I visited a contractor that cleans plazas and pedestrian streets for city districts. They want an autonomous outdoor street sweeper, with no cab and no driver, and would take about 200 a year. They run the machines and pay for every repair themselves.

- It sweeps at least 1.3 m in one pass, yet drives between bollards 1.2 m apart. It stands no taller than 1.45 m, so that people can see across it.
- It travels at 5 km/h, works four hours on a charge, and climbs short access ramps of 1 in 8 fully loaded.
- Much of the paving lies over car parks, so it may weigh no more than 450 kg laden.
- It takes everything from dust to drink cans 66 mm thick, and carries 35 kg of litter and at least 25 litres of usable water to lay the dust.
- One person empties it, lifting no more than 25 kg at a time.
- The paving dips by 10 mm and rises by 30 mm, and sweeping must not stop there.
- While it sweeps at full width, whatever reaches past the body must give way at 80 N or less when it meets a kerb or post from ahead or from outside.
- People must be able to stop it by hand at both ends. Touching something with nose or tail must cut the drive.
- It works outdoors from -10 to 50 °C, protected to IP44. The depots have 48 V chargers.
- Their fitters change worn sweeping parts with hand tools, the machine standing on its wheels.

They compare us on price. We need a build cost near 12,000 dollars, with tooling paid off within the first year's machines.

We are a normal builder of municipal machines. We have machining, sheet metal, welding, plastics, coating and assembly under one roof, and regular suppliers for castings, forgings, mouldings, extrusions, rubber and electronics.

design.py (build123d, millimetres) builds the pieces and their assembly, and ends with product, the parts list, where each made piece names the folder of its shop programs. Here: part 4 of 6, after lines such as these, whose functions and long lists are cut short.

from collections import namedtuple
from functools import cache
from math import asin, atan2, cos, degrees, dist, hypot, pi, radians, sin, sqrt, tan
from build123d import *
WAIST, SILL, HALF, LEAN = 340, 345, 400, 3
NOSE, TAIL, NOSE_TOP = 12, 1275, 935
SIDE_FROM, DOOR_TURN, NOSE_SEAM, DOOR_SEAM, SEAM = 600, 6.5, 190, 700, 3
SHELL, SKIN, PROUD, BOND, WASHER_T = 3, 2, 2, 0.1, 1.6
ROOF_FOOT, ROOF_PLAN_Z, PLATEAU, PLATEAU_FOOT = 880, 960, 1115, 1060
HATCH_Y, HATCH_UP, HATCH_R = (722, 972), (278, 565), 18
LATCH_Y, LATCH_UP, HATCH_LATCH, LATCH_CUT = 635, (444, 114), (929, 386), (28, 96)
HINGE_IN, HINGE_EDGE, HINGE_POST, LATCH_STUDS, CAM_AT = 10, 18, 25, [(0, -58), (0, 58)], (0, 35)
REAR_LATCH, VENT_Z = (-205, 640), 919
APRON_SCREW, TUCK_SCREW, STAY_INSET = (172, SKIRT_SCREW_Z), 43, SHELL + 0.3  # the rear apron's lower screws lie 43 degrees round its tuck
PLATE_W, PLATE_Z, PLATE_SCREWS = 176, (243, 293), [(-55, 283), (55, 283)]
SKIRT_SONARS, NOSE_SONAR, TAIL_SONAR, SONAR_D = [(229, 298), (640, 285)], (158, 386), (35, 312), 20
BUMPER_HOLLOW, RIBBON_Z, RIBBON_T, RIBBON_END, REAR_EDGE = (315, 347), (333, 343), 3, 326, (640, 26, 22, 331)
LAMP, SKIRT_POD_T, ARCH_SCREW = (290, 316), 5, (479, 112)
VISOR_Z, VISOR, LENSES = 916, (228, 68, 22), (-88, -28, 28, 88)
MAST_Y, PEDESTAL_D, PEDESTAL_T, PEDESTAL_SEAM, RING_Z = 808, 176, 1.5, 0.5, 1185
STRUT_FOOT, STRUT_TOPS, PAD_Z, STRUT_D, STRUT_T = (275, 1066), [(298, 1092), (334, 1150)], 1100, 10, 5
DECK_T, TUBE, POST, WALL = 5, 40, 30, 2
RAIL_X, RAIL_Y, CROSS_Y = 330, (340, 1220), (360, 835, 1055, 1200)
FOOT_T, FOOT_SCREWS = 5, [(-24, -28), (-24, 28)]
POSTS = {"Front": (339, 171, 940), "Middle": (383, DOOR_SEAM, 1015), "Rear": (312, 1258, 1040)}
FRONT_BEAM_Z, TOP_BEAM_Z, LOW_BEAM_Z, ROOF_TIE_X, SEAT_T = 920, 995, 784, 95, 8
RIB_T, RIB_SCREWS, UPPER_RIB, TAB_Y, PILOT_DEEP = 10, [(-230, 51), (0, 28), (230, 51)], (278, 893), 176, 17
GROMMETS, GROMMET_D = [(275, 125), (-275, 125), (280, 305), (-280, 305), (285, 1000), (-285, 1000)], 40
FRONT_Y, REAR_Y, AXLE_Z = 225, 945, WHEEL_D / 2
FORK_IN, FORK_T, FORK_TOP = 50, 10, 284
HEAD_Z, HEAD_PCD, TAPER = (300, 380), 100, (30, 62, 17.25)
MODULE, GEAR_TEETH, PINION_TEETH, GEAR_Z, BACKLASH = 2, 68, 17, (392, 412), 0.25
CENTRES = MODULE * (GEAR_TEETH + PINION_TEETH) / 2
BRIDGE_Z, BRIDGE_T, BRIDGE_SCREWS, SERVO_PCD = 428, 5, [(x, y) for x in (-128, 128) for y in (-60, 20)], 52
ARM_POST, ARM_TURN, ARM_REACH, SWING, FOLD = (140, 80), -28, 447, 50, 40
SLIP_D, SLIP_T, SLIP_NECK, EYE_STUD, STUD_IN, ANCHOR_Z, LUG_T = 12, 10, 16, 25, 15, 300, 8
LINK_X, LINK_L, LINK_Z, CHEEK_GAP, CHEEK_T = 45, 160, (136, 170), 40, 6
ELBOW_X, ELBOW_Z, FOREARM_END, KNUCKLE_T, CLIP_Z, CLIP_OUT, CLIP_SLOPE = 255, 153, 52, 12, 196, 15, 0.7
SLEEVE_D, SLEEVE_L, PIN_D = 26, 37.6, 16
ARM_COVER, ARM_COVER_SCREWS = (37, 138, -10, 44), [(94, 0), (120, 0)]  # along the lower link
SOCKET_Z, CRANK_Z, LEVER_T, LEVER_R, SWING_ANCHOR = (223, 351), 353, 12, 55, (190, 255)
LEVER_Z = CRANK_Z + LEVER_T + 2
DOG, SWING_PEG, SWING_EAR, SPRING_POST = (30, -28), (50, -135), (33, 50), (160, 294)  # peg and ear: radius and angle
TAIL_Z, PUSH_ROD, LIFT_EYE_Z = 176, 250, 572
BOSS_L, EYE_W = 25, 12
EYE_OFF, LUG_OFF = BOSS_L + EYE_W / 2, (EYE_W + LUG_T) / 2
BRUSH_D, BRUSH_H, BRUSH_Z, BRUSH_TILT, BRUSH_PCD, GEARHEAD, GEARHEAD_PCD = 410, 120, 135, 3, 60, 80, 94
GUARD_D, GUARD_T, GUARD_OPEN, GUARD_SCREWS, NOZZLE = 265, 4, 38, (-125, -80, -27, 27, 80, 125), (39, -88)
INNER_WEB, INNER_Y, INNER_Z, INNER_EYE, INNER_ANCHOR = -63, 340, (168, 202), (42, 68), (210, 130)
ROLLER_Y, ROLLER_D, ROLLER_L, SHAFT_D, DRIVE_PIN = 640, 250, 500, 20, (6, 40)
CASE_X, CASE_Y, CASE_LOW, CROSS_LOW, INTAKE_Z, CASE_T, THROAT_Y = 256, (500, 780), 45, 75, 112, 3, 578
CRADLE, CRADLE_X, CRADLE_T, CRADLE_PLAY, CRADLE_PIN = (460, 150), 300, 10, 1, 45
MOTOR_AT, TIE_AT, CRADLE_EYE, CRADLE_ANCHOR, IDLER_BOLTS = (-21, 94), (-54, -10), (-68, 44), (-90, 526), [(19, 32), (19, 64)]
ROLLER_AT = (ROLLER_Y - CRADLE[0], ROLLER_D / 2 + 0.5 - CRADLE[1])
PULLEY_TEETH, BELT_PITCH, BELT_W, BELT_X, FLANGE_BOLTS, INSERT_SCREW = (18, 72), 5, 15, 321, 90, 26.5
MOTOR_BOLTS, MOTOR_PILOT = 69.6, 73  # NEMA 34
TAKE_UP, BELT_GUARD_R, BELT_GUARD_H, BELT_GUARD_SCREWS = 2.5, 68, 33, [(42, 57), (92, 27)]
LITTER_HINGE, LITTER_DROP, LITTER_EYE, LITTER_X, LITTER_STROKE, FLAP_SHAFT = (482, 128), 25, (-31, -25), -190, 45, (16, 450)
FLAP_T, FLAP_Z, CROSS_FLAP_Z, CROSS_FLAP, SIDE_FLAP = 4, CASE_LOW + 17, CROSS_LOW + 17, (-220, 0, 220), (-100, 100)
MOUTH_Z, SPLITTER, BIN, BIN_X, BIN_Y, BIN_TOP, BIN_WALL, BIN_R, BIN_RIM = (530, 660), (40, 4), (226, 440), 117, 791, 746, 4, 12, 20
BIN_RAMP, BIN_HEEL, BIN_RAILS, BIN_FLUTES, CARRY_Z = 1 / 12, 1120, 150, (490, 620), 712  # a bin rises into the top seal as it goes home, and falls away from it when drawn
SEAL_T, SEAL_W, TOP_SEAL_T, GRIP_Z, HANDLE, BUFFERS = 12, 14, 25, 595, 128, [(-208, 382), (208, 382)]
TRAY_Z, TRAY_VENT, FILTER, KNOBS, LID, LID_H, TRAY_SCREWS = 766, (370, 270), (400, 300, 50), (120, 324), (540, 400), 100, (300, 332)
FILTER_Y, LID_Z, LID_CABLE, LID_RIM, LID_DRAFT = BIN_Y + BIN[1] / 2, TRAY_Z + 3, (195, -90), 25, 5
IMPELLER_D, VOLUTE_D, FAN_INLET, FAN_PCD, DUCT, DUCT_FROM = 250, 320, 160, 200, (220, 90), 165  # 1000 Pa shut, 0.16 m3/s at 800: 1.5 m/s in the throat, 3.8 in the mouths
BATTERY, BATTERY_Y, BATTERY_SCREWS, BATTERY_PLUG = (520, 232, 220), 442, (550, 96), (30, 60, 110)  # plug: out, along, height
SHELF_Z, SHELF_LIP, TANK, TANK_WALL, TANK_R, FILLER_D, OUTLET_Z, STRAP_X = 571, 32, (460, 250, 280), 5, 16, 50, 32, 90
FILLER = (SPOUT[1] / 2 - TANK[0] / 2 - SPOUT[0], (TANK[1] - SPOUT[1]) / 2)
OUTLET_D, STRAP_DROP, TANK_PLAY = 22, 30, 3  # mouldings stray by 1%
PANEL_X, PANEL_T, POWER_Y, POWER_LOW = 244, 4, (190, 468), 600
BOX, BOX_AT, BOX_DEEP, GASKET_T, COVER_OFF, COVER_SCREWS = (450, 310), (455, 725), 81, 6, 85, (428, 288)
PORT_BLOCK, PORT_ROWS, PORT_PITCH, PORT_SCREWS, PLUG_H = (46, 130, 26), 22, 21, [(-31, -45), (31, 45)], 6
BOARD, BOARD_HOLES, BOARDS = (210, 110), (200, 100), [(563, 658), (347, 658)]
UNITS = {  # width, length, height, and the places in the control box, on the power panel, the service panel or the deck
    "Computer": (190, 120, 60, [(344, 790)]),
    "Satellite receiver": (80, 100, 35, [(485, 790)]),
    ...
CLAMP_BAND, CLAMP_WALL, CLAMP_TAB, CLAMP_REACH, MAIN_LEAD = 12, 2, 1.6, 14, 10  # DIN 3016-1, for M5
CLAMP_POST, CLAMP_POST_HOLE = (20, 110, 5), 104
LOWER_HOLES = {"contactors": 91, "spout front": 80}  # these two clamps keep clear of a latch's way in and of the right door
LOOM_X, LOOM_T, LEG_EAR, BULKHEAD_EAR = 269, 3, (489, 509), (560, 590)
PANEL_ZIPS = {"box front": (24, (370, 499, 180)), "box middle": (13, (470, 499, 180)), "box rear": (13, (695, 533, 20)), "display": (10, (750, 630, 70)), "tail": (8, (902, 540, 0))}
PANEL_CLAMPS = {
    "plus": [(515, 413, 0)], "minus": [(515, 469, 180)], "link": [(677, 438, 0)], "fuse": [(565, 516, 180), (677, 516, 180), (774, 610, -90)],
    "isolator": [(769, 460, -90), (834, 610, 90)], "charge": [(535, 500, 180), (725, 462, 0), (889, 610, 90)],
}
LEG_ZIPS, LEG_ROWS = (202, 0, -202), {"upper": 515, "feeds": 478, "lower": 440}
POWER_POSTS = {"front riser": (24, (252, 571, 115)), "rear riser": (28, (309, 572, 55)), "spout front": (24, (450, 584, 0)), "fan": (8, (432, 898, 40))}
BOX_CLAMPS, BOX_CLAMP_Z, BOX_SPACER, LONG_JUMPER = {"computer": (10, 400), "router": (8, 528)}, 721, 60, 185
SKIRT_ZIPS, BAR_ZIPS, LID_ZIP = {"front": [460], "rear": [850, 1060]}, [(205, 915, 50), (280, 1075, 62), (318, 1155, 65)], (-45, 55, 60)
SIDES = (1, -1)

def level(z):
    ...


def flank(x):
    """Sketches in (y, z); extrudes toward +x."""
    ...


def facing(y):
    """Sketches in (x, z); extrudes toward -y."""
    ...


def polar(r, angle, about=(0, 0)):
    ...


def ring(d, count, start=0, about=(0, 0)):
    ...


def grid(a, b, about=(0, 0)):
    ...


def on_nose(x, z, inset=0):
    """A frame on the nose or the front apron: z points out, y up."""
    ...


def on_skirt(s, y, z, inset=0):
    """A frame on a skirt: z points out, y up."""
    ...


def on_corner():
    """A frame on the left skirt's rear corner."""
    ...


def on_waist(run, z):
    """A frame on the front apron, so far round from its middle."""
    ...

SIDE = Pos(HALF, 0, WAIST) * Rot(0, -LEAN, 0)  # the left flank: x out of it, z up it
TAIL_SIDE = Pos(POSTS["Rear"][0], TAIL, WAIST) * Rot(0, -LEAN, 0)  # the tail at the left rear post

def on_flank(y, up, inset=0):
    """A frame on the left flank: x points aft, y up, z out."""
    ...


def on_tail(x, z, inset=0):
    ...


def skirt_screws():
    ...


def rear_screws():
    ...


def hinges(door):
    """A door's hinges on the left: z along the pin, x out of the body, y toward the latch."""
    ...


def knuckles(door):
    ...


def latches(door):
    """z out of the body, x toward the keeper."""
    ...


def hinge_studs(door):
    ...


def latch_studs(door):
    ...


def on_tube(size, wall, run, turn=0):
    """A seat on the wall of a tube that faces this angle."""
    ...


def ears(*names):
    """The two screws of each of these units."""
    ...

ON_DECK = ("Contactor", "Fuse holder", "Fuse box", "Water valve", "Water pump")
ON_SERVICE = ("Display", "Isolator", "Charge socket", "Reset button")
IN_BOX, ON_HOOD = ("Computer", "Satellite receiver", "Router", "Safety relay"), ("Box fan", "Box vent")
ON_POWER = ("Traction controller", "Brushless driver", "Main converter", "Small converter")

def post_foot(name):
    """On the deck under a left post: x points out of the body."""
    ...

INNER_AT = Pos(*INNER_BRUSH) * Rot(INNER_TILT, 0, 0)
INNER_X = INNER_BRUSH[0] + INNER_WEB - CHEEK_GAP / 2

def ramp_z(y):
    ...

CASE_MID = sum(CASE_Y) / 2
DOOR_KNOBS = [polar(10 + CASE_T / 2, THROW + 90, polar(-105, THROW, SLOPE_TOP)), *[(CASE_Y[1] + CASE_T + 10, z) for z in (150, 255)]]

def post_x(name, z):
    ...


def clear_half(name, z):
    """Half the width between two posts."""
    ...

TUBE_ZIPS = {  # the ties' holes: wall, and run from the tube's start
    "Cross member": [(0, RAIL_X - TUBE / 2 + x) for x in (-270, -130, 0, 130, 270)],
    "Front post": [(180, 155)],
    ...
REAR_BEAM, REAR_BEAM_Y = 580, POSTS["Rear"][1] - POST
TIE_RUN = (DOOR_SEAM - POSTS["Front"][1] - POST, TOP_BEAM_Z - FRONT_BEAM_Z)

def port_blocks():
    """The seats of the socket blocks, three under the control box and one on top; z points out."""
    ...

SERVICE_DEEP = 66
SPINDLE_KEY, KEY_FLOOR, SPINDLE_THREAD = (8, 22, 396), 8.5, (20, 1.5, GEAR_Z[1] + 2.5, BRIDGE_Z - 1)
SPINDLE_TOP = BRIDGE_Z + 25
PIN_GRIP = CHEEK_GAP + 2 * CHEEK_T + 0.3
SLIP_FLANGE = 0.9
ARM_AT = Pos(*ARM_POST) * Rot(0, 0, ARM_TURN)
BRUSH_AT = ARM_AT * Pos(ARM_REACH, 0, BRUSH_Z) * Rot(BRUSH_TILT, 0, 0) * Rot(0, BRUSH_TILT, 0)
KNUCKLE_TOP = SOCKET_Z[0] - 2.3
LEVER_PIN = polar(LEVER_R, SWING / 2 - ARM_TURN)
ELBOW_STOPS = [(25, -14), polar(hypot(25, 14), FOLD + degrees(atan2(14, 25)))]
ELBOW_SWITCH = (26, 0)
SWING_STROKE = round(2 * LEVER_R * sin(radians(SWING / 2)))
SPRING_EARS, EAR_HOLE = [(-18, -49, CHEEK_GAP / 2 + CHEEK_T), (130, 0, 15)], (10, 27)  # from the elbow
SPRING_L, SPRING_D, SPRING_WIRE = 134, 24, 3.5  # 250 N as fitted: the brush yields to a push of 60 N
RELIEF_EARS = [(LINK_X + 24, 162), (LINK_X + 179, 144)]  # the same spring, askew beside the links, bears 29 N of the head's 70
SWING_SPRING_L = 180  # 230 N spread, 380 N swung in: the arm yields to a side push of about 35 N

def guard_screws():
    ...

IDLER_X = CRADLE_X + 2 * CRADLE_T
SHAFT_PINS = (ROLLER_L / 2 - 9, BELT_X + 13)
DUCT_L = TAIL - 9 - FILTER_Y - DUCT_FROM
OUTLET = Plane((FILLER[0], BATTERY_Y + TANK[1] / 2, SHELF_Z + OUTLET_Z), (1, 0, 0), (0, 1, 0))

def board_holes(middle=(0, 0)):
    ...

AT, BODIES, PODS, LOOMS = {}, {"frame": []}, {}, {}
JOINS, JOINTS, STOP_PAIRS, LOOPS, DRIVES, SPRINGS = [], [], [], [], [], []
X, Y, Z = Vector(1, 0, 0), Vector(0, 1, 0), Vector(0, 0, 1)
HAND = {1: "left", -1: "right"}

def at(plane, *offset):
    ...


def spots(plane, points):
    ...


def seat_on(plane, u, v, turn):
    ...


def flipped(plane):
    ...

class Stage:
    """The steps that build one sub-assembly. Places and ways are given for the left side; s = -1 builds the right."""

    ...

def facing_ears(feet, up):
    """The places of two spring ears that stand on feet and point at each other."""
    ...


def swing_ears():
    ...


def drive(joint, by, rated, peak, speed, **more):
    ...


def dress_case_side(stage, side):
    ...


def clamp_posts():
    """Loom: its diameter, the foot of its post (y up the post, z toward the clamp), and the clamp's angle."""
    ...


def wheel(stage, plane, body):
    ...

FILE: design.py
def fit_steering(line):
    axis, hub_at = Plane((0, FRONT_Y, 0)), Plane((0, FRONT_Y, AXLE_Z), Y, X)
    front = Stage("front wheel", "front wheel")
    hub = front.fit("Front hub", hub_at)
    front.fit("Front axle", hub_at, X * 100, body="fork")
    for face in (hub_at, flipped(hub_at)):
        rings = [front.copy("Wheel bearing inner ring", face.offset(21), "fork"), front.copy("Wheel bearing outer ring", face.offset(21), press=hub)]
        front.bring(rings, face.z_dir * 50)
        front.fit("Axle spacer", face, body="fork")
    wheel(front, hub_at, "front wheel")
    fork = Stage("fork", "fork")
    crown = fork.fit("Fork crown", axis.offset(FORK_TOP - FORK_T / 2))
    for s in SIDES:
        fork.fit("Fork leg", hub_at.offset(s * (FORK_IN + FORK_T / 2)), -Z * 50, weld=crown)
    fork.fit("Spindle", axis, weld=crown)
    fork.take(front, -Z * 200)
    for face in (hub_at, flipped(hub_at)):
        fork.fit("Front axle screw", face.offset(FORK_IN + FORK_T))
    head = Stage("steering head")
    housing = head.fit("Steering head", axis)
    for seat in (axis.offset(HEAD_Z[1] - TAPER[2]), flipped(axis.offset(HEAD_Z[0] + TAPER[2]))):
        head.bring([head.copy("Taper cone", seat, "fork"), head.copy("Taper cup", seat, press=housing)], seat.z_dir * 40)
    line.take(head, Z * 450)
    line.washered("Head screw", spots(axis.offset(WAIST + 10), ring(HEAD_PCD, 4, 45)), Z * 60, washer="Frame washer")
    line.take(fork, -Z * 460)
    line.fit("Spindle key", Plane((KEY_FLOOR, FRONT_Y, SPINDLE_KEY[2]), Y, X), X * 30, body="fork")
    gear = line.fit("Steering gear", axis, Z * 100, body="fork")
    line.fit("Spindle washer", axis.offset(GEAR_Z[1]), body="fork")
    line.fit("Spindle nut", axis.offset(GEAR_Z[1] + 3), body="fork")
    unit, motor_axis = Stage("steering drive"), Plane((0, FRONT_Y - CENTRES, 0), -Y, Z)
    unit.fit("Steering bridge", axis)
    face = motor_axis.offset(BRIDGE_Z + BRIDGE_T)
    servo = unit.bring([unit.copy("Steering servo", face), unit.copy("Servo shaft", face, "pinion")], Z * 60)
    unit.screws("Servo screw", flipped(motor_axis.offset(BRIDGE_Z)), ring(SERVO_PCD, 4, 45), -Z * 110)
    unit.fit("Steering pinion", motor_axis, -Z * 90, body="pinion")
    shaft_end(unit, flipped(motor_axis.offset(GEAR_Z[0] - 1)), "pinion")
    line.take(unit, Z * 450)
    line.washered("Deck screw", spots(axis.offset(WAIST + BRIDGE_T), BRIDGE_SCREWS))  # the mesh is set in the play of their holes
    line.fit("Encoder magnet", axis.offset(SPINDLE_TOP), body="fork")
    line.fit("Set screw", Plane((15, FRONT_Y, SPINDLE_TOP - 7), Y, X), body="fork")
    line.fit("Encoder", axis.offset(BRIDGE_Z + BRIDGE_T))
    line.screws("Unit screw", axis.offset(BRIDGE_Z + BRIDGE_T + 3), grid(64, 0), Z * 50)
    line.hinge("steering", "frame", "fork", (0, FRONT_Y, WAIST), Z, range=[-75, 75])
    line.hinge("steering pinion", "frame", "pinion", face.origin, Z)
    line.hinge("front wheel", "fork", "front wheel", hub_at.origin, X)
    drive("steering", servo, 45, 120, 60)


def shaft_end(stage, face, body):
    stage.washered("End screw", [face], face.z_dir * 80, washer="Large washer", body=body)


def fit_brush_drive(stage, face, name, carrier):
    """Gear motor and hub. The brushes turn so that their leading edges sweep toward the middle."""
    motor = stage.bring([stage.copy("Brush motor", face), stage.copy("Brush shaft", face, name)], face.z_dir * 160)
    stage.screws("Gearhead screw", face.offset(45), ring(GEARHEAD_PCD, 4, 45), face.z_dir * 160)
    stage.fit("Brush hub", face, -face.z_dir * 50, body=name)
    shaft_end(stage, flipped(face.offset(-30)), name)
    stage.fit("Disc brush", face, -face.z_dir * 50, body=name)
    stage.screws("Brush screw", flipped(face.offset(-44)), ring(BRUSH_PCD, 3), -face.z_dir * 120, body=name)
    stage.hinge(name, carrier, name, face.origin, -face.z_dir)
    drive(name, motor, 5.5, 11, 720)


def build_link(body, s, root, lever=None):
    """A bar of a parallelogram. root: x along it, z along its first pin. lever: piece, place, and the weldment's part that it stands on."""
    link, axes = Stage(body, body, s), spots(root, [(0, 0), (LINK_L, 0)])
    bar = link.fit("Link bar", Plane(root.origin, Z, root.x_dir))
    sleeves = [link.fit("Pivot sleeve", axis, weld=bar) for axis in axes]
    if lever:
        piece, place, host = lever
        link.fit(piece, place, {"bar": Z, "sleeve": -root.x_dir}[host] * 60, across="z", weld={"bar": bar, "sleeve": sleeves[0]}[host])
    for sleeve, axis in zip(sleeves, axes):
        link.bushes(sleeve, axis)
    return link


def fit_inner_brush(line, s):
    body, lower, upper, lift = (f"{HAND[s]} inner {part}" for part in ("link", "lower bar", "upper bar", "lift"))
    unit, h, face = Stage(body, body, s), line.side(s), Plane(INNER_AT)
    roots = [Plane((INNER_X, INNER_Y, z), -Y, -X) for z in INNER_Z]
    ends = [at(root, LINK_L, 0) for root in roots]
    tip = at(roots[1], *INNER_EYE, INNER_X - INNER_ANCHOR[0]).origin
    unit.fit(f"{HAND[s].title()} link", face, across="x")
    for bar, root, end, horn in zip((lower, upper), roots, ends, (None, ("Link horn", Plane(tip + X * LUG_OFF, -Y, X), "bar"))):
        unit.take(build_link(bar, s, root, horn), -X * 80)
        unit.fit("Pivot screw", end.offset(-CHEEK_GAP / 2))
        unit.fit("Pivot nut", flipped(end.offset(-CHEEK_GAP / 2 - 5)), X * 120)
    fit_brush_drive(unit, face, f"{HAND[s]} inner brush", body)
    h.take(unit, -Z * 300)
    for root in roots:
        h.fit("Pivot screw", root.offset(-CHEEK_GAP / 2), -X * 128, -Z * 220)
        h.fit("Pivot nut", flipped(root.offset(-CHEEK_GAP / 2 - 10)), X * 20, -Y * 30, X * 260)
    h.hinge(lift, "frame", upper, roots[1].origin, -X)
    h.hinge(lower, "frame", lower, roots[0].origin, -X)
    h.hinge(body, upper, body, ends[1].origin, -X)
    h.loop(lower, body, ends[0].origin, X)
    way = [-X * 30, Y * 20, -Z * 30, -X * 130, -Z * 300]
    h.lifter(lift, "frame", Vector(*INNER_ANCHOR, ANCHOR_Z), upper, tip, -X, way, [(tip - Vector(*INNER_ANCHOR, ANCHOR_Z)).normalized() * 22, -X * 150, -Z * 300])


def hang_flap(stage, kind, wall):
    stage.fit(f"{kind} flap", wall.offset(FLAP_T / 2), -Z * 120)
    stage.fit(f"{kind} strip", wall.offset(FLAP_T + CASE_T / 2), -Z * 120)
    stage.screws("Flap screw", wall.offset(FLAP_T + CASE_T), [(u, 0) for u in (CROSS_FLAP if kind == "Cross" else SIDE_FLAP)], wall.z_dir * 16, -Z * 110)


LITTER_PIN = Vector(LITTER_X, *LITTER_HINGE) + Vector(0, *LITTER_EYE)


def fit_litter_flap(line):
    """Shut, it leaves 14 for leaves, butts and the fan's air; lifted, 80 for cans, cups and bottles. It is lifted only while the brushes are down."""
    name, axis = "litter flap", at(flank(0), *LITTER_HINGE)
    flap, wall = Stage(name, name), Plane(at(axis, FLAP_SHAFT[0] / 2, -LITTER_DROP).origin, X, -Y)
    shaft = flap.fit("Flap shaft", axis.offset(-FLAP_SHAFT[1] / 2))
    leaf = flap.fit("Flap leaf", wall.offset(-CASE_T / 2), Y * 40, weld=shaft)
    flap.fit("Flap lever", axis.offset(LITTER_X - LUG_OFF), Vector(0, *LITTER_EYE), weld=shaft)
    flap.clinch(5, leaf, flipped(wall.offset(-CASE_T)), [(u, 0) for u in CROSS_FLAP])
    hang_flap(flap, "Cross", wall)
    for k, h in enumerate(map(line.side, SIDES), 1):
        h.fit("Slip bush", flipped(axis.offset(FLAP_SHAFT[1] / 2 + SLIP_FLANGE + 0.1)), -X * 20, -Z * 150, press=f"Flap lug-{k}")
    line.take(flap, -Z * 150)
    for h in map(line.side, SIDES):
        h.fit("Eye pin", axis.offset(FLAP_SHAFT[1] / 2), X * 30, -Y * 12, -Z * 150, body=name)
    line.hinge(name, "frame", name, axis.origin, -X)
    line.eye_pin(LITTER_PIN, X, name, X * 30, -Z * 130)


def on_cradle(x, point=(0, 0)):
    return at(flank(x), CRADLE[0] + point[0], CRADLE[1] + point[1])


def fit_bearing(stage, seat):
    stage.bring([stage.copy("Flange bearing", seat, "cradle"), stage.copy("Bearing insert", seat, "roller")], -X * 40, -Z * 120)
    stage.screws("Bearing bolt", seat.offset(11), grid(FLANGE_BOLTS, 0), -X * 30, -Z * 120, body="cradle")


def lock_bearing(stage, seat):
    stage.fit("Set screw", Plane(seat.offset(INSERT_SCREW).origin, Y, -Z).offset(SHAFT_D / 2 + 10), -Z * 110, body="roller")


def build_cradle():
    c, axis = Stage("cradle", "cradle"), on_cradle(RAIL_X + 10 - CRADLE_PLAY - CHEEK_GAP / 2)
    tie = c.fit("Cradle tie", on_cradle(-CRADLE_X, TIE_AT))
    c.fit("Cradle lever", on_cradle(CRADLE_ANCHOR[0] - LUG_OFF), -X * 260, weld=tie)
    arms = {s: c.fit(piece, on_cradle(s * (CRADLE_X + CRADLE_T / 2)), X * s * 50, weld=tie) for s, piece in zip(SIDES, ("Drive arm", "Idler stub"))}
    c.fit("Skid shoe", on_cradle(CRADLE_X), -Z * 80, weld=arms[1])
    sleeves = {s: c.side(s).fit("Pivot sleeve", axis, weld=arms[s]) for s in SIDES}  # welded on one mandrel
    for s in SIDES:  # one short bush a side, which bears what the welds pull out of line
        c.side(s).fit("Pivot bush", axis.offset(SLEEVE_L / 2), press=sleeves[s])
    face, seat = on_cradle(CRADLE_X, MOTOR_AT), flipped(on_cradle(CRADLE_X, ROLLER_AT))
    motor = c.bring([c.copy("Roller motor", face), c.copy("Roller motor shaft", face, "roller motor")], -X * 50, Z * 120)
    c.washered("Motor screw", spots(face.offset(CRADLE_T), grid(MOTOR_BOLTS, MOTOR_BOLTS)), X * 60, washer="Thick washer")
    fit_bearing(c, seat)
    shaft = c.fit("Roller shaft", on_cradle(0, ROLLER_AT), -X * 720, body="roller")
    lock_bearing(c, seat)
    c.fit("Motor pulley", on_cradle(BELT_X, MOTOR_AT), body="roller motor")
    c.fit("Set screw", Plane(on_cradle(BELT_X + 13, MOTOR_AT).origin, Y, -Z).offset(17), -Z * 15, X * 40, body="roller motor")
    pulley = c.fit("Roller pulley", on_cradle(BELT_X, ROLLER_AT), body="roller")
    for x, hosts in zip(SHAFT_PINS, ([shaft], [shaft, pulley])):
        c.fit("Drive pin", Plane(on_cradle(x, ROLLER_AT).origin).offset(-DRIVE_PIN[1] / 2), Z * 220, body="roller", press=hosts)
    c.steps.append({"put": [c.copy("Belt", on_cradle(BELT_X))], "in_place": "wound"})  # slipped on with the motor slid back
    c.hinge("roller lift", "frame", "cradle", on_cradle(0).origin, X)
    c.hinge("roller", "cradle", "roller", on_cradle(0, ROLLER_AT).origin, -X)
    c.hinge("roller motor", "cradle", "roller motor", face.origin, -X)
    drive("roller", motor, 9, 18, 4200)
    return c


def fit_roller(line):
    line.actuator("litter flap", "frame", Vector(LITTER_X, LITTER_PIN.Y, ANCHOR_Z), "litter flap", LITTER_PIN, -Y, X, [-LITTER_STROKE, 0], X * 50, -Z * 320)
    line.take(build_cradle(), -Z * 48, -Y * 14, -Z * 252)
    for h in map(line.side, SIDES):
        h.fit("Cradle screw", flipped(on_cradle(RAIL_X + 10)), -X * 64, -Y * 6, -Z * 170)
        h.fit("Pivot nut", on_cradle(RAIL_X + 20))
    back = on_cradle(CRADLE_X + CRADLE_T)
    line.screws("Guard spacer", back, BELT_GUARD_SCREWS, X * 100, body="cradle")
    line.fit("Belt guard", back, X * 100, body="cradle")
    line.washered("Shell screw", spots(back.offset(BELT_GUARD_H), BELT_GUARD_SCREWS), X * 80, body="cradle")
    anchor, tip = Vector(*CRADLE_ANCHOR, ANCHOR_Z), on_cradle(CRADLE_ANCHOR[0], CRADLE_EYE).origin
    line.lifter("roller lift", "frame", anchor, "cradle", tip, X, [X * 30, -Y * 60, X * 80, -Z * 30, -Y * 100, -Z * 300], [(tip - anchor).normalized() * 22, X * 20 - Y * 30, -Z * 220])
    fit_litter_flap(line)
    hang_flap(line, "Cross", Plane((0, CASE_Y[1] + CASE_T, CROSS_FLAP_Z), -X, Y))

    line.fit("Roller", on_cradle(0, ROLLER_AT), -X * 680, body="roller")
    line.fit("Roller spacer", on_cradle(-IDLER_X, ROLLER_AT), -X * 180, body="roller")
    door = Stage("roller door", s=-1)
    dress_case_side(door, door.fit("Case door", flank(CASE_X + CASE_T / 2), across="z"))
    for stage in (line, door):
        hang_flap(stage.side(1), "Side", Plane((stage.s * (CASE_X + CASE_T), CASE_MID, FLAP_Z), Y * stage.s, X * stage.s))
    line.take(door, -X * 200)
    line.each("Door knob", [flipped(at(flank(-CASE_X - CASE_T), *point)) for point in DOOR_KNOBS], -X * 180)
    idler, seat = Stage("idler", "cradle"), flipped(on_cradle(-IDLER_X, ROLLER_AT))
    idler.fit("Idler arm", on_cradle(CRADLE_T / 2 - IDLER_X))
    fit_bearing(idler, seat)
    line.take(idler, -X * 120)
    line.each("Bearing bolt", [flipped(on_cradle(-IDLER_X, point)) for point in IDLER_BOLTS], -X * 120, body="cradle")
    lock_bearing(line, seat)

def fit_arm(line, s):
    hand, a, h = HAND[s], Plane(ARM_AT), line.side(s)
    out, aft = a.x_dir, a.y_dir
    knuckle, lower, upper, head, forearm = (f"{hand} {part}" for part in ("knuckle", "lower link", "upper link", "arm head", "forearm"))

    def upright(x, y, z=0):
        return Plane(at(a, x, y, z).origin, out, -aft)

    def pin(stage, axis, body):
        stage.fit("Pivot pin", axis.offset(CHEEK_GAP / 2 + CHEEK_T), body=body)
        stage.fit("Pin clip", axis.offset(CHEEK_GAP / 2 + CHEEK_T - PIN_GRIP - 1.32), -out * 30, body=body)

    arm, relief_ears = Stage(f"{hand} arm", knuckle, s), facing_ears([at(a, x, CHEEK_GAP / 2 + CHEEK_T, z).origin for x, z in RELIEF_EARS], aft)
    top = arm.fit("Knuckle top", a.offset(KNUCKLE_TOP - KNUCKLE_T / 2), across="z")
    arm.fit("Arm post", a, weld=top)
    peg = arm.fit("Eye boss", at(a, *polar(*SWING_PEG), KNUCKLE_TOP), Z * 200, weld=top)
    cheeks = [arm.fit("Knuckle cheek", upright(LINK_X, k * (CHEEK_GAP + CHEEK_T) / 2), -Z * 40, across="z", weld=top) for k in SIDES]
    arm.fit("Spring ear", relief_ears[0], aft * 40, across="z", weld=cheeks[0])
    for body, z, tail in zip((lower, upper), LINK_Z, (None, ("Link tail", upright(LINK_X, -LUG_OFF, LINK_Z[1]), "sleeve"))):
        arm.take(build_link(body, s, upright(LINK_X, 0, z), tail), out * 260)
        pin(arm, upright(LINK_X, 0, z), knuckle)
    wall = upright(LINK_X, -15, LINK_Z[0])
    arm.screws("Washer", wall, ARM_COVER_SCREWS, body=lower)
    arm.fit("Arm cover", wall.offset(WASHER_T + SKIN / 2), across="z", body=lower)
    arm.washered("Arm cover screw", spots(wall.offset(WASHER_T + SKIN), ARM_COVER_SCREWS), wall.z_dir * 80, body=lower)
    arm.each("Arm cover nut", [flipped(seat.offset(-30)) for seat in spots(wall, ARM_COVER_SCREWS)], aft * 60, body=lower)

    yoke, elbow = Stage(head, head, s), at(a, ELBOW_X, 0, ELBOW_Z)
    elbow_ears = facing_ears([foot.origin for foot in spots(elbow, SPRING_EARS)], Z)
    first = yoke.fit("Head cheek", upright(LINK_X + LINK_L, -(CHEEK_GAP + CHEEK_T) / 2), across="z")
    plates = [yoke.fit("Elbow plate", elbow.offset(k * (CHEEK_GAP + CHEEK_T) / 2), out * 40, across="z", weld=first) for k in SIDES]
    second = yoke.fit("Head cheek", upright(LINK_X + LINK_L, (CHEEK_GAP + CHEEK_T) / 2), -out * 40, across="z", weld=plates)
    yoke.fit("Spring ear", elbow_ears[0], Z * 40, across="z", weld=plates[0])
    yoke.fit("Spring ear", relief_ears[1], aft * 40, across="z", weld=second)
    stops = yoke.screws("Stop pin", elbow.offset(-25), ELBOW_STOPS, Z * 80, press=plates)
    arm.take(yoke, out * 80)
    for z in LINK_Z:
        pin(arm, upright(LINK_X + LINK_L, 0, z), head)

    end, face = Stage(forearm, forearm, s), Plane(BRUSH_AT)
    bar = end.fit("Forearm", Plane(elbow.origin, aft, out))
    sleeve = end.fit("Pivot sleeve", elbow, weld=bar)
    end.fit("Motor bracket", face, out * 40, weld=bar)
    end.fit("Spring ear", elbow_ears[1], Z * 60, across="z", weld=bar)
    end.bushes(sleeve, elbow)
    guard = Stage(f"{hand} guard", forearm, s)
    guard.fit("Guard plate", face.offset(-GUARD_T / 2), across="z")
    guard.fit("Guard rim", face.offset(-GUARD_T), -face.z_dir * 30)
    guard.screws("Guard screw", face, guard_screws())
    guard.fit("Nozzle", BRUSH_AT * Pos(*NOZZLE) * Rot(0, 0, -65))
    guard.fit("Nozzle nut", flipped(at(face, *NOZZLE, -GUARD_T)))
    end.take(guard, face.z_dir * 80)
    fit_brush_drive(end, face, f"{hand} outer brush", forearm)
    arm.take(end, (out * cos(radians(FOLD / 2)) + aft * sin(radians(FOLD / 2))) * 100)
    pin(arm, elbow, head)
    arm.fit("Switch nut", flipped(at(elbow, *ELBOW_SWITCH, CHEEK_GAP / 2)), out * 30, Z * 200, body=head)
    arm.fit("Elbow switch", at(elbow, *ELBOW_SWITCH, CHEEK_GAP / 2 + CHEEK_T), body=head)
    arm.fit("Cable clip", Plane(at(a, LINK_X, CHEEK_GAP / 2 + CHEEK_T, CLIP_Z).origin, out, aft), snap=cheeks[0])
    arm.fit("Cable clip", Plane(at(a, LINK_X + LINK_L, CHEEK_GAP / 2 + CHEEK_T, CLIP_Z).origin, out + Z * CLIP_SLOPE, aft), body=head, snap=second)
    arm.spring("Elbow spring", SPRING_L, elbow_ears, (head, forearm), Z * 150)
    arm.spring("Relief spring", SPRING_L, relief_ears, (knuckle, head), aft * 200)

    socket = f"Post socket-{SIDES.index(s) + 1}"
    h.fit("Post bush", a.offset(SOCKET_Z[1]), press=socket)
    h.fit("Post bush", flipped(a.offset(SOCKET_Z[0])), press=socket)
    h.take(arm, -Z * 400)
    lift, swing, give, crank = (f"{hand} arm {part}" for part in ("lift", "swing", "yield", "crank"))
    loose = Stage(crank, crank, s)
    plate = loose.fit("Swing crank", a.offset(CRANK_Z + LEVER_T / 2), across="z")
    loose.fit("Crank bush", a.offset(CRANK_Z + LEVER_T), press=plate)
    dog = loose.fit("Dog pin", at(a, *DOG, CRANK_Z), press=plate)
    h.take(loose, Z * 400)
    lever = Stage(f"{hand} swing lever", knuckle, s)
    plate = lever.fit("Swing lever", a.offset(LEVER_Z + LEVER_T / 2), across="z")
    mast = lever.fit("Lift mast", upright(0, -EYE_OFF - 4, LEVER_Z + LEVER_T), Z * 40, across="z", weld=plate)
    lever.fit("Eye boss", flipped(upright(0, -EYE_OFF, LIFT_EYE_Z)), weld=mast)
    lever.fit("Spring ear", swing_ears()[1], Z * 240, across="z", weld=plate)
    h.take(lever, Z * 400)
    h.fit("Post nut", a.offset(LEVER_Z + LEVER_T), Z * 50, out * 300, body=knuckle)

    h.hinge(swing, "frame", knuckle, at(a, 0, 0, sum(SOCKET_Z) / 2).origin, -Z)
    h.hinge(give, knuckle, crank, at(a, 0, 0, CRANK_Z + LEVER_T / 2).origin, Z, range=[0, SWING], after={f"{swing} stroke": 0})
    STOP_PAIRS.extend([{"joint": give, "at": 0, "between": [dog, plate]}, {"joint": give, "at": SWING, "between": [peg, socket.replace("Post socket", "Swing stop")]}])
    h.hinge(lift, knuckle, upper, upright(LINK_X, 0, LINK_Z[1]).origin, -aft)
    h.hinge(lower, knuckle, lower, upright(LINK_X, 0, LINK_Z[0]).origin, -aft)
    h.hinge(head, upper, head, upright(LINK_X + LINK_L, 0, LINK_Z[1]).origin, -aft)
    h.loop(lower, head, upright(LINK_X + LINK_L, 0, LINK_Z[0]).origin, aft)
    h.hinge(f"{hand} elbow", head, forearm, elbow.origin, Z, range=[0, FOLD])
    STOP_PAIRS.extend({"joint": f"{hand} elbow", "at": angle, "between": [bar, stop]} for angle, stop in zip((0, FOLD), stops))
    h.lifter(lift, knuckle, at(a, 0, 0, LIFT_EYE_Z).origin, upper, at(a, 0, 0, TAIL_Z).origin, aft, [aft * 30, -out * 40, Z * 360], [-Z * 430], ("Push rod", PUSH_ROD))
    z = CRANK_Z + LEVER_T + EYE_W / 2
    h.actuator(swing, "frame", Vector(*SWING_ANCHOR, z), crank, at(a, *LEVER_PIN, z).origin, X, Z, [0, SWING_STROKE], Z * 400, after={give: 0})
    h.eye_pin(at(a, *LEVER_PIN, z).origin, Z, crank, Z * 400)
    h.spring("Swing spring", SWING_SPRING_L, swing_ears(), ("frame", knuckle), Z * 25, X * 60, Z * 300)


def on_panel(y, z, out=0, s=1):
    """On the back wall of the control box, behind the left door, or on the power panel, behind the right."""
    return Plane((s * (PANEL_X + out), y, z), Y * s, X * s)


def seat_of(unit, k=0):
    u, v = UNITS[unit][3][k]
    if unit in ON_DECK:
        return Plane((u, v, WAIST))
    if unit in ON_SERVICE:
        return on_flank(u, v, SERVICE_DEEP)
    if unit in ON_HOOD:
        way = 1 if u > BOX_AT[0] else -1
        return Plane((PANEL_X + BOX_DEEP / 2, u, v), -X * way, Y * way)
    return on_panel(u, v, s=1 if unit in IN_BOX else -1)


def fit_units(stage, names):
    for name in names:
        for seat in (seat_of(name, k) for k in range(len(UNITS[name][3]))):
            stage.fit(name, seat, *([seat.z_dir * 5, -Y * 300] if name == "Small converter" else [seat.z_dir * 100]))
            stage.screws("Unit screw", seat.offset(3), grid(0, UNITS[name][1] + 14), seat.z_dir * 100)


def fit_deck_units(line):
    line.screws("Grommet", level(WAIST), GROMMETS)
    line.fit("Mouth seal", facing(CASE_Y[1] + CASE_T + SEAL_T / 2), Y * 500, glue="Bulkhead-1")
    fit_units(line, ON_DECK)
    water, base = Stage("water tank"), Plane((0, BATTERY_Y, SHELF_Z))
    tank = water.fit("Tank", base)
    bush = water.fit("Tank bush", OUTLET)
    water.fit("Strainer", OUTLET.offset(3), press=bush)
    water.fit("Tank cap", at(base, *FILLER, TANK[2]), press=tank)
    for h in map(line.side, SIDES):
        h.fit("Tank pad", Plane((TANK[0] / 2 + TANK_PLAY, BATTERY_Y - 50, SHELF_Z + SHELF_LIP - 8), Y, -X), Z * 60, glue="Tank shelf-1")
    line.take(water, Z * 200)
    line.screws("Tank strap", base, grid(2 * STRAP_X, 0), Z * 340)
    for k in SIDES:
        line.washered("Strap screw", spots(Plane((0, BATTERY_Y + k * (TANK[1] / 2 + 2), SHELF_Z - STRAP_DROP), X, Y * k), grid(2 * STRAP_X, 0)))


def fit_bin(line, s):
    name, out = f"{HAND[s]} bin", Vector(0, 1, -BIN_RAMP).normalized()
    hopper, grip, bar = Stage(name, name, s), Plane((BIN_X, BIN_Y + BIN[1], GRIP_Z), X, Y), Plane((BIN_X, FILTER_Y, CARRY_Z), X, Y)
    shell = hopper.fit("Bin", Pos(BIN_X, 0, 0), across="x")
    hopper.fit("Bin handle", grip)
    hopper.washered("Handle screw", spots(flipped(grip).offset(BIN_WALL), grid(HANDLE, 0)), -Y * 200, Z * 200, washer="Large washer")
    hopper.fit("Carry bar", bar.offset(BIN_WALL - BIN[1] / 2), Z * (MOUTH_Z[1] - 10 - CARRY_Z), -Y * 460)
    for end in (bar, flipped(bar)):
        hopper.washered("Handle screw", [end.offset(BIN[1] / 2)], washer="Large washer")
    line.take(hopper, out * 520)
    hopper.slide(name, "frame", name, (BIN_X, FILTER_Y, ramp_z(FILTER_Y)), out, range=[0, TAIL - BIN_Y], comes_out=True, holds_by=["Tray seal-1", shell], after={"rear door latch 1": 90, "rear door": 90})


DOORS = [("door", 1, "Front post-1", "Middle post-1"), ("door", -1, "Front post-2", "Middle post-2"), ("hatch", 1, "Middle post-1", "Keeper-2"), ("rear door", 1, "Rear post-1", "Keeper-1")]
UP_FLANK = Plane(SIDE).z_dir
DOOR_WAYS = {  # how the nuts of the hinges, and the locks, leave the inside of each door
    "door": ([Y * 30, UP_FLANK * 700], [-Y * 100, UP_FLANK * 700]),
    "hatch": ([-X * 20, UP_FLANK * 500], [UP_FLANK * 113, Y * 100, UP_FLANK * 400]),
    "rear door": ([-X * 40, Z * 700], [-Y * 100, -Z * 500]),
}


def door_name(kind, s):
    return f"{HAND[s]} door" if kind == "door" else kind


def weld_control_box(hosts):
    box = Stage("control box")
    panel = box.fit("Electronics panel", flank(PANEL_X - PANEL_T / 2), weld=hosts)
    hood = box.fit("Box hood", Location(), X * 100, weld=panel)
    floor = box.fit("Box floor", Location(), X * 100, weld=[panel, hood])
    for seat, wall in zip(port_blocks(), (floor, floor, floor, hood)):
        box.clinch(4, wall, flipped(seat.offset(-SKIN)), [(u, -v) for u, v in PORT_SCREWS])
    for name in ON_HOOD:
        box.clinch(4, hood, flipped(seat_of(name).offset(-SKIN)), grid(0, UNITS[name][1] + 14))
    return box


def fit_electronics(frame):
    """All of it faces a side door. What is not sealed itself lies in the control box, which a filter fan keeps under pressure."""
    fit_units(frame, IN_BOX + ON_POWER)
    for middle in BOARDS:
        frame.screws("Board spacer", on_panel(*middle), board_holes(), X * 160)
        frame.fit("Driver board", on_panel(*middle, 10), X * 160)
        frame.screws("Board screw", on_panel(*middle, 11.6), board_holes(), X * 160)
    for loom, (d, y) in BOX_CLAMPS.items():
        frame.fit("Clamp spacer", on_panel(y, BOX_CLAMP_Z), X * 160)
        frame.clamps(loom, d, [seat_on(flank(PANEL_X + BOX_SPACER), y, BOX_CLAMP_Z, 180)])
    units = [(name, seat_of(name), grid(0, UNITS[name][1] + 14), [-Z * 520]) for name in ON_HOOD]
    for piece, seat, points, way in [*units, *[("Socket block", seat, PORT_SCREWS, [seat.z_dir * 30, X * 200]) for seat in port_blocks()]]:
        frame.fit(piece, seat, *way)
        frame.screws("Unit screw", seat.offset(3), points, seat.z_dir * 40)
    frame.screws("Cover spacer", on_panel(*BOX_AT), grid(*COVER_SCREWS), X * 160)
    cover = Stage("box cover")
    plate = cover.fit("Electronics cover", on_panel(*BOX_AT, COVER_OFF + SKIN / 2))
    cover.fit("Cover gasket", on_panel(*BOX_AT, COVER_OFF - GASKET_T / 2), -X * 30, glue=plate)
    frame.take(cover, X * 6, -Z * 560)
    frame.screws("Cover screw", on_panel(*BOX_AT, COVER_OFF + SKIN), grid(*COVER_SCREWS))


def build_upper_frame():
    f = Stage("upper frame")

    def across(name, z):
        return Plane((-clear_half(name, z), POSTS[name][1], z), -Z, X)

    top = f.fit("Top beam", across("Middle", TOP_BEAM_Z))
    roof_ties = [f.fit("Roof tie", Plane((s * ROOF_TIE_X, DOOR_SEAM + POST / 2, TOP_BEAM_Z), -Z, Y), weld=top) for s in SIDES]
    rise = Vector(0, *TIE_RUN).normalized()
    front_ties = [f.fit("Front tie", Plane((s * (PANEL_X + POST / 2), POSTS["Front"][1] + POST / 2, FRONT_BEAM_Z), rise.cross(X), rise), -Y * 60, weld=top) for s in SIDES]
    front = f.fit("Front beam", across("Front", FRONT_BEAM_Z), -Y * 60, weld=front_ties)
    rear = f.fit("Rear beam", Plane((-REAR_BEAM / 2, REAR_BEAM_Y, TOP_BEAM_Z), -Z, X), Y * 60, weld=roof_ties)
    posts = {}
    for (name, (_, y, _)), header in zip(POSTS.items(), (front, top, rear)):
        for h in map(f.side, SIDES):
            posts.setdefault(name, []).append(h.fit(f"{name} post", Pos(post_x(name, WAIST + FOOT_T), y, WAIST + FOOT_T) * Rot(0, -LEAN, 0), X * 150, weld=header))
            h.fit("Post foot", post_foot(name).offset(FOOT_T / 2), -Z * 40, weld=posts[name][-1])
    low = [f.fit("Low beam", across("Middle", LOW_BEAM_Z), -Y * 80, -Z * 470, weld=posts["Middle"])]
    low.append(f.fit("Rear beam", Plane((-REAR_BEAM / 2, REAR_BEAM_Y, LOW_BEAM_Z), -Z, X), -Y * 30, -Z * 470, weld=posts["Rear"]))
    floor = Plane((0, FILTER_Y, LID_Z))
    f.clinch(6, f.fit("Filter deck", floor.offset(-1.5), -Z * 100, -Y * 20, -Z * 370, weld=low), floor, grid(*TRAY_SCREWS))
    f.fit("Mast bridge", Pos(0, MAST_Y, PLATEAU - SHELL), weld=roof_ties)
    bearer = f.fit("Rear beam", Plane((-REAR_BEAM / 2, STRUT_FOOT[1], TOP_BEAM_Z + POST), -Z, X), Z * 150, weld=roof_ties)
    for h in map(f.side, SIDES):
        prop = h.fit("Strut post", Pos(*STRUT_FOOT, TOP_BEAM_Z + 1.5 * POST), weld=bearer)
        h.fit("Strut seat", Pos(*STRUT_FOOT, PAD_Z - SHELL - SEAT_T / 2), weld=prop)
        h.fit("Nose tab", at(facing(TAB_Y + PANEL_T / 2), *UPPER_RIB), across="x", weld=front)
    power = f.fit("Power panel", flank(PANEL_T / 2 - PANEL_X), -Z * 660, weld=front_ties[1])
    f.fit("Splash wall", at(facing(POWER_Y[1] - SKIN / 2), -PANEL_X, 0), -X * 200, weld=[power, front_ties[1]])
    f.each("Clamp post", [clamp_posts()[loom][1] for loom in POWER_POSTS], -X * 200, weld=power)
    f.fit("Clamp post", clamp_posts()["spout rear"][1], -X * 60, weld=posts["Middle"][1])
    f.take(weld_control_box([front_ties[0], low[0]]), -Z * 680)
    f.side(-1).fit("Keeper", TAIL_SIDE * Pos(-POST, -SKIN - POST / 2, REAR_LATCH[1] - WAIST - 36), Y * 60, weld=posts["Rear"][1])
    for kind, s, carrier, _ in DOORS:
        h = f.side(s)
        for leaf, knuckle in zip(hinges(kind), knuckles(kind)):
            pair = [h.copy("Hinge leaf", leaf, across="z", weld=carrier), h.copy("Hinge knuckle", knuckle, door_name(kind, s), across="z")]
            h.bring(pair, Plane(leaf).x_dir * 110)
    fit_electronics(f)
    fit_fan(f, floor)
    f.take(build_filter_box(), -Z * 520)
    f.screws("Tray screw", flipped(floor.offset(-6)), grid(*TRAY_SCREWS))
    hang_door(f, *DOORS[-1])
    return f


def fit_fan(frame, floor):
    lid, face, outlet = Stage("filter lid"), floor.offset(LID_H), Plane((0, FILTER_Y + DUCT_FROM, VENT_Z), X, Y)
    shell = lid.fit("Filter lid", floor, glue="Filter deck-1")
    wall = at(floor, LID[0] / 2 - LID_RIM, LID_CABLE[1]).location * Rot(0, -LID_DRAFT, 0) * flank(0).location
    lid.bonded_ties("lid", shell, [seat_on(Plane(wall), *LID_ZIP)])
    lid.fit("Lid grommet", at(face, *LID_CABLE))
    fan = lid.bring([lid.copy("Fan", face), lid.copy("Impeller", face, "impeller")], Z * 40)
    lid.washered("Fan screw", spots(flipped(face.offset(-SHELL)), ring(FAN_PCD, 4, 45)), -Z * 130, washer="Large washer")
    frame.take(lid, Z * 5, X * 700)
    duct = frame.fit("Exhaust duct", outlet, Y * 200, glue=fan[0])
    frame.fit("Duct grille", outlet.offset(DUCT_L + SHELL / 2), glue=duct)
    frame.hinge("fan", "frame", "impeller", face.offset(90).origin, Z)
    drive("fan", fan, 0.8, 1.6, 18000)


def build_filter_box():
    box, floor = Stage("filter box"), Plane((0, FILTER_Y, TRAY_Z))
    tray = box.fit("Filter tray", floor.offset(-1.5))
    box.clinch(6, tray, flipped(floor.offset(-3)), grid(*KNOBS))
    box.fit("Tray seal", level(TRAY_Z - 3 - TOP_SEAL_T / 2), -Z * 40, glue=tray)
    box.fit("Filter", floor)
    shaker, top = Stage("shaker"), floor.offset(FILTER[2])
    shaker.clinch(4, shaker.fit("Shaker frame", top.offset(1.5)), flipped(top), grid(0, 64))
    shaker.fit("Shaker", top.offset(3))
    shaker.screws("Unit screw", top.offset(6), grid(0, 64), Z * 60)
    box.take(shaker, Z * 40)
    box.screws("Filter knob", top.offset(3), grid(*KNOBS), Z * 110)
    return box


def hang_door(line, kind, s, _, keeper):
    name, h = door_name(kind, s), line.side(s)
    hinge_way, latch_way = DOOR_WAYS[kind]

    def from_inside(plane, way):
        return [-plane.z_dir * (8.3 if kind == "door" else 15), *way]

    door = Stage(name, name)
    panel = door.fit(name.capitalize(), Location())
    for planes in (hinge_studs(kind), latch_studs(kind)):
        door.side(s).each("Door stud", [flipped(p) for p in planes], planes[0].z_dir * 50, press=panel)
    if kind == "rear door":
        door.each("Bin buffer", [flipped(on_tail(*point, SKIN)) for point in BUFFERS], glue=panel)
    h.take(door, hinge_studs(kind)[0].z_dir * 120)
    h.each("Door nut", [flipped(p).offset(SKIN + 2) for p in hinge_studs(kind)], *from_inside(hinge_studs(kind)[0], hinge_way), body=name)
    unlocked = {}
    for k, plane in enumerate(latches(kind), 1):
        cam, spindle = f"{name} latch {k}", at(plane, *CAM_AT)
        under_box, aft = [UP_FLANK * (515 - plane.origin.Z)] * (s > 0), [-X * 29, Y * 545] * (s > 0 or k > 1)
        h.bring([h.copy("Latch", plane, name, "x"), h.copy("Latch cam", spindle, cam)], *from_inside(plane, [-Y * 30, *under_box, *aft, UP_FLANK * 800] if kind == "door" else latch_way))
        h.hinge(cam, name, cam, spindle.origin, plane.z_dir, range=[0, 90])
        unlocked[cam] = 90
    h.each("Door nut", [flipped(p).offset(SKIN + 2) for p in latch_studs(kind)], *from_inside(plane, [-plane.x_dir * 35, *latch_way]), body=name)
    pin, swing = Plane(hinges(kind)[0]), 90 - DOOR_TURN * (kind == "door")
    h.hinge(name, "frame", name, pin.origin, -pin.z_dir, range=[0, swing], after=unlocked, holds_by="hand")
    leaf = BODIES[name][0].replace("knuckle", "leaf")
    STOP_PAIRS.extend([{"joint": name, "at": 0, "between": [panel, keeper]}, {"joint": name, "at": swing, "between": [panel, leaf]}])


def fit_holds(line):
    """The harness is laid in these before the shell goes on."""

    def on_frame(loom, d, copy, *seats):
        """seats: which of the tube's holes, and the loom's angle to the tube."""
        piece, k = copy.split("-")
        size = TUBE if piece == "Cross member" else POST
        line.ties(loom, d, copy, [Plane(AT[piece][int(k) - 1] * on_tube(size, *TUBE_ZIPS[piece][hole], turn)) for hole, turn in seats], "Tube")

    for loom, seats in PANEL_CLAMPS.items():
        line.clamps(loom, MAIN_LEAD, [seat_on(flank(LOOM_X), *seat) for seat in seats])
    for loom, (d, foot, turn) in clamp_posts().items():
        line.clamps(loom, d, [seat_on(foot.offset(CLAMP_POST[2] / 2), 0, LOWER_HOLES.get(loom, CLAMP_POST_HOLE), turn)])
    for loom, (d, seat) in PANEL_ZIPS.items():
        line.ties(loom, d, "Loom panel-1", [seat_on(flank(LOOM_X), *seat)])
    for (loom, z), d in zip(LEG_ROWS.items(), (24, 28, 20)):
        line.ties(loom, d, "Shelf leg-2", [Plane((x, BATTERY_Y - TANK[1] / 2, z), -X, -Y) for x in LEG_ZIPS])
    line.ties("pump", 10, "Shelf leg-1", [Plane((x, BATTERY_Y + TANK[1] / 2, z), -X, Y) for x, z in zip(LEG_ZIPS, LEG_ROWS.values())])
    on_frame("left post", 20, "Front post-1", (0, -115))
    on_frame("right post", 20, "Front post-2", (0, 115))
    on_frame("middle post", 24, "Middle post-2", (0, -120))
    on_frame("roller and flap", 10, "Cross member-1", (0, -90))
    on_frame("roller lift", 5, "Cross member-1", (1, 0))
    on_frame("under axle", 20, "Cross member-3", (1, -25), (2, 0))
    on_frame("rear edge", 5, "Cross member-3", (4, -90))
    on_frame("rear edge", 5, "Cross member-4", (4, -90))
    on_frame("roof front", 13, "Front tie-1", (1, 180), (0, 180))
    on_frame("brow", 10, "Front beam-1", (2, 180))
    on_frame("left stalk", 5, "Front beam-1", (3, -60))
    on_frame("right stalk", 5, "Front beam-1", (1, 180))
    on_frame("right stalk", 5, "Front beam-1", (0, -160))
    on_frame("roof rear", 15, "Front tie-1", (2, 0))
    on_frame("roof rear", 15, "Top beam-1", (2, -160))
    on_frame("mast", 15, "Roof tie-1", (0, -50))
    on_frame("antenna", 5, "Roof tie-1", (1, 0), (2, 0))
    on_frame("rear stop", 5, "Top beam-1", (1, 180))
    on_frame("rear stop", 5, "Roof tie-2", (0, -25))
    on_frame("fan and stop", 13, "Roof tie-2", (1, 0))
    on_frame("stop button", 5, "Roof tie-2", (2, 0))
    on_frame("fan", 8, "Front tie-2", (2, 35))
    on_frame("fan", 8, "Top beam-1", (0, -55))


def fit_shell(line):
    for s in SIDES:
        h, skirt = line.side(s), Stage(f"{HAND[s]} skirt")
        shell = skirt.fit(f"{HAND[s].title()} skirt", Location())
        for point in SKIRT_SONARS:
            pad = skirt.side(s).fit("Skirt pod", on_skirt(1, *point), glue=shell)
            skirt.side(s).fit("Side sonar", on_skirt(1, *point, -SKIRT_POD_T), glue=pad)
        pod = skirt.side(s).fit("Tail pod", on_corner(), glue=shell)
        skirt.side(s).fit("Sonar", on_corner().offset(18), glue=pod)
        for loom, runs in SKIRT_ZIPS.items():
            skirt.side(s).bonded_ties(f"{HAND[s]} skirt {loom}", shell, [flipped(on_skirt(1, y, SKIRT_SONARS[1][1], SHELL + 0.02)) for y in runs])
        h.take(skirt, X * 400)
        for seat in skirt_screws():
            h.washered("Shell screw", [seat])
    apron = line.fit("Rear apron", Location(), Y * 250)
    for plane in rear_screws():
        line.washered("Shell screw", [plane])
    line.fit("Rear edge", on_tail(0, REAR_EDGE[3]), glue=apron)
    floor = Plane((0, BATTERY_Y, WAIST))
    line.fit("Battery", floor, Z * 2, -X * 14, Z * 3, -X * 706)
    for h in map(line.side, SIDES):
        h.washered("Frame screw", spots(floor.offset(5), grid(0, BATTERY_SCREWS[1], (BATTERY_SCREWS[0] / 2, 0))), Z * 70, X * 200, washer="Frame washer")

    service = Stage("left quarter")
    panel = service.fit("Left quarter", Location(), glue=["Middle post-1", "Rear post-1"])
    service.fit("Keeper", SIDE * Pos(-SKIN - POST / 2, HATCH_Y[1] + 8, HATCH_LATCH[1] - 37), -X * 150, glue=panel)
    controls = Stage("service panel")
    pan = controls.fit("Service panel", on_flank(0, 0), glue=panel)
    controls.clinch(4, pan, flipped(on_flank(0, 0, SERVICE_DEEP + 3)), [(y, -up) for y, up in ears(*ON_SERVICE)])
    fit_units(controls, ON_SERVICE)
    service.take(controls, -X * 150)
    line.take(service, X * 200)
    line.fit("Right quarter", Location(), -X * 200, glue=["Middle post-2", "Rear post-2"])
    for door in DOORS[:-1]:
        hang_door(line, *door)
    fit_nose(line)
    for k, s in enumerate(SIDES, 1):
        line.fit(f"{HAND[s].title()} band", Location(), Z * 200, glue=[f"Middle post-{k}", f"Rear post-{k}"])


def fit_nose(line):
    nose = Stage("nose")
    shell = nose.fit("Nose", Location())
    window = nose.fit("Window", Location(), -Y * 200, glue=shell)
    for h in map(nose.side, SIDES):
        pod = h.fit("Nose pod", on_nose(*NOSE_SONAR), glue=shell)
        h.fit("Sonar", on_nose(*NOSE_SONAR, -12), glue=pod)
    eyes = Stage("front camera")
    visor = eyes.fit("Visor", on_nose(0, VISOR_Z), glue=window)
    eyes.fit("Front camera", on_nose(0, VISOR_Z, 3 - VISOR[2]), -on_nose(0, VISOR_Z).z_dir * 50, glue=visor)
    nose.take(eyes, -Y * 100)
    foot, seats = Stage("nose rib"), [Plane((*point, WAIST), X, -Z) for point in RIB_SCREWS]
    foot.each("Rib insert", seats, press=foot.fit("Nose rib", level(WAIST + RIB_T / 2), glue=shell))
    nose.take(foot, Y * 200)
    nose.fit("Upper rib", level(UPPER_RIB[1]), Y * 200, glue=shell)
    line.take(nose, -Y * 300)
    line.washered("Rib screw", [seat.offset(DECK_T) for seat in seats], -Z * 40, -Y * 100)
    for h in map(line.side, SIDES):
        h.fit("Nose screw", Plane((UPPER_RIB[0], TAB_Y + PANEL_T, UPPER_RIB[1]), X, Y), Y * 40, X * 15, Z * 200)
    front = Stage("front apron")
    apron = front.fit("Front apron", Location())
    for s in SIDES:
        seat = on_waist(s * LAMP[0], LAMP[1])
        front.fit("Turn lamp", seat, -seat.z_dir * 40, glue=apron)
    line.take(front, -Y * 130, Z * 40, -Y * 450)
    line.fit("Number plate", Location(), -Y * 60)
    for s, point in zip(SIDES, PLATE_SCREWS):
        line.fit("Shell screw", on_nose(*point, -SKIN))
        line.washered("Shell screw", [on_skirt(s, *APRON_SCREW)])
    line.fit("Bumper switch", Location(), -Y * 150, glue=apron)
    line.fit("Bumper", Location(), -Y * 150, snap=apron)
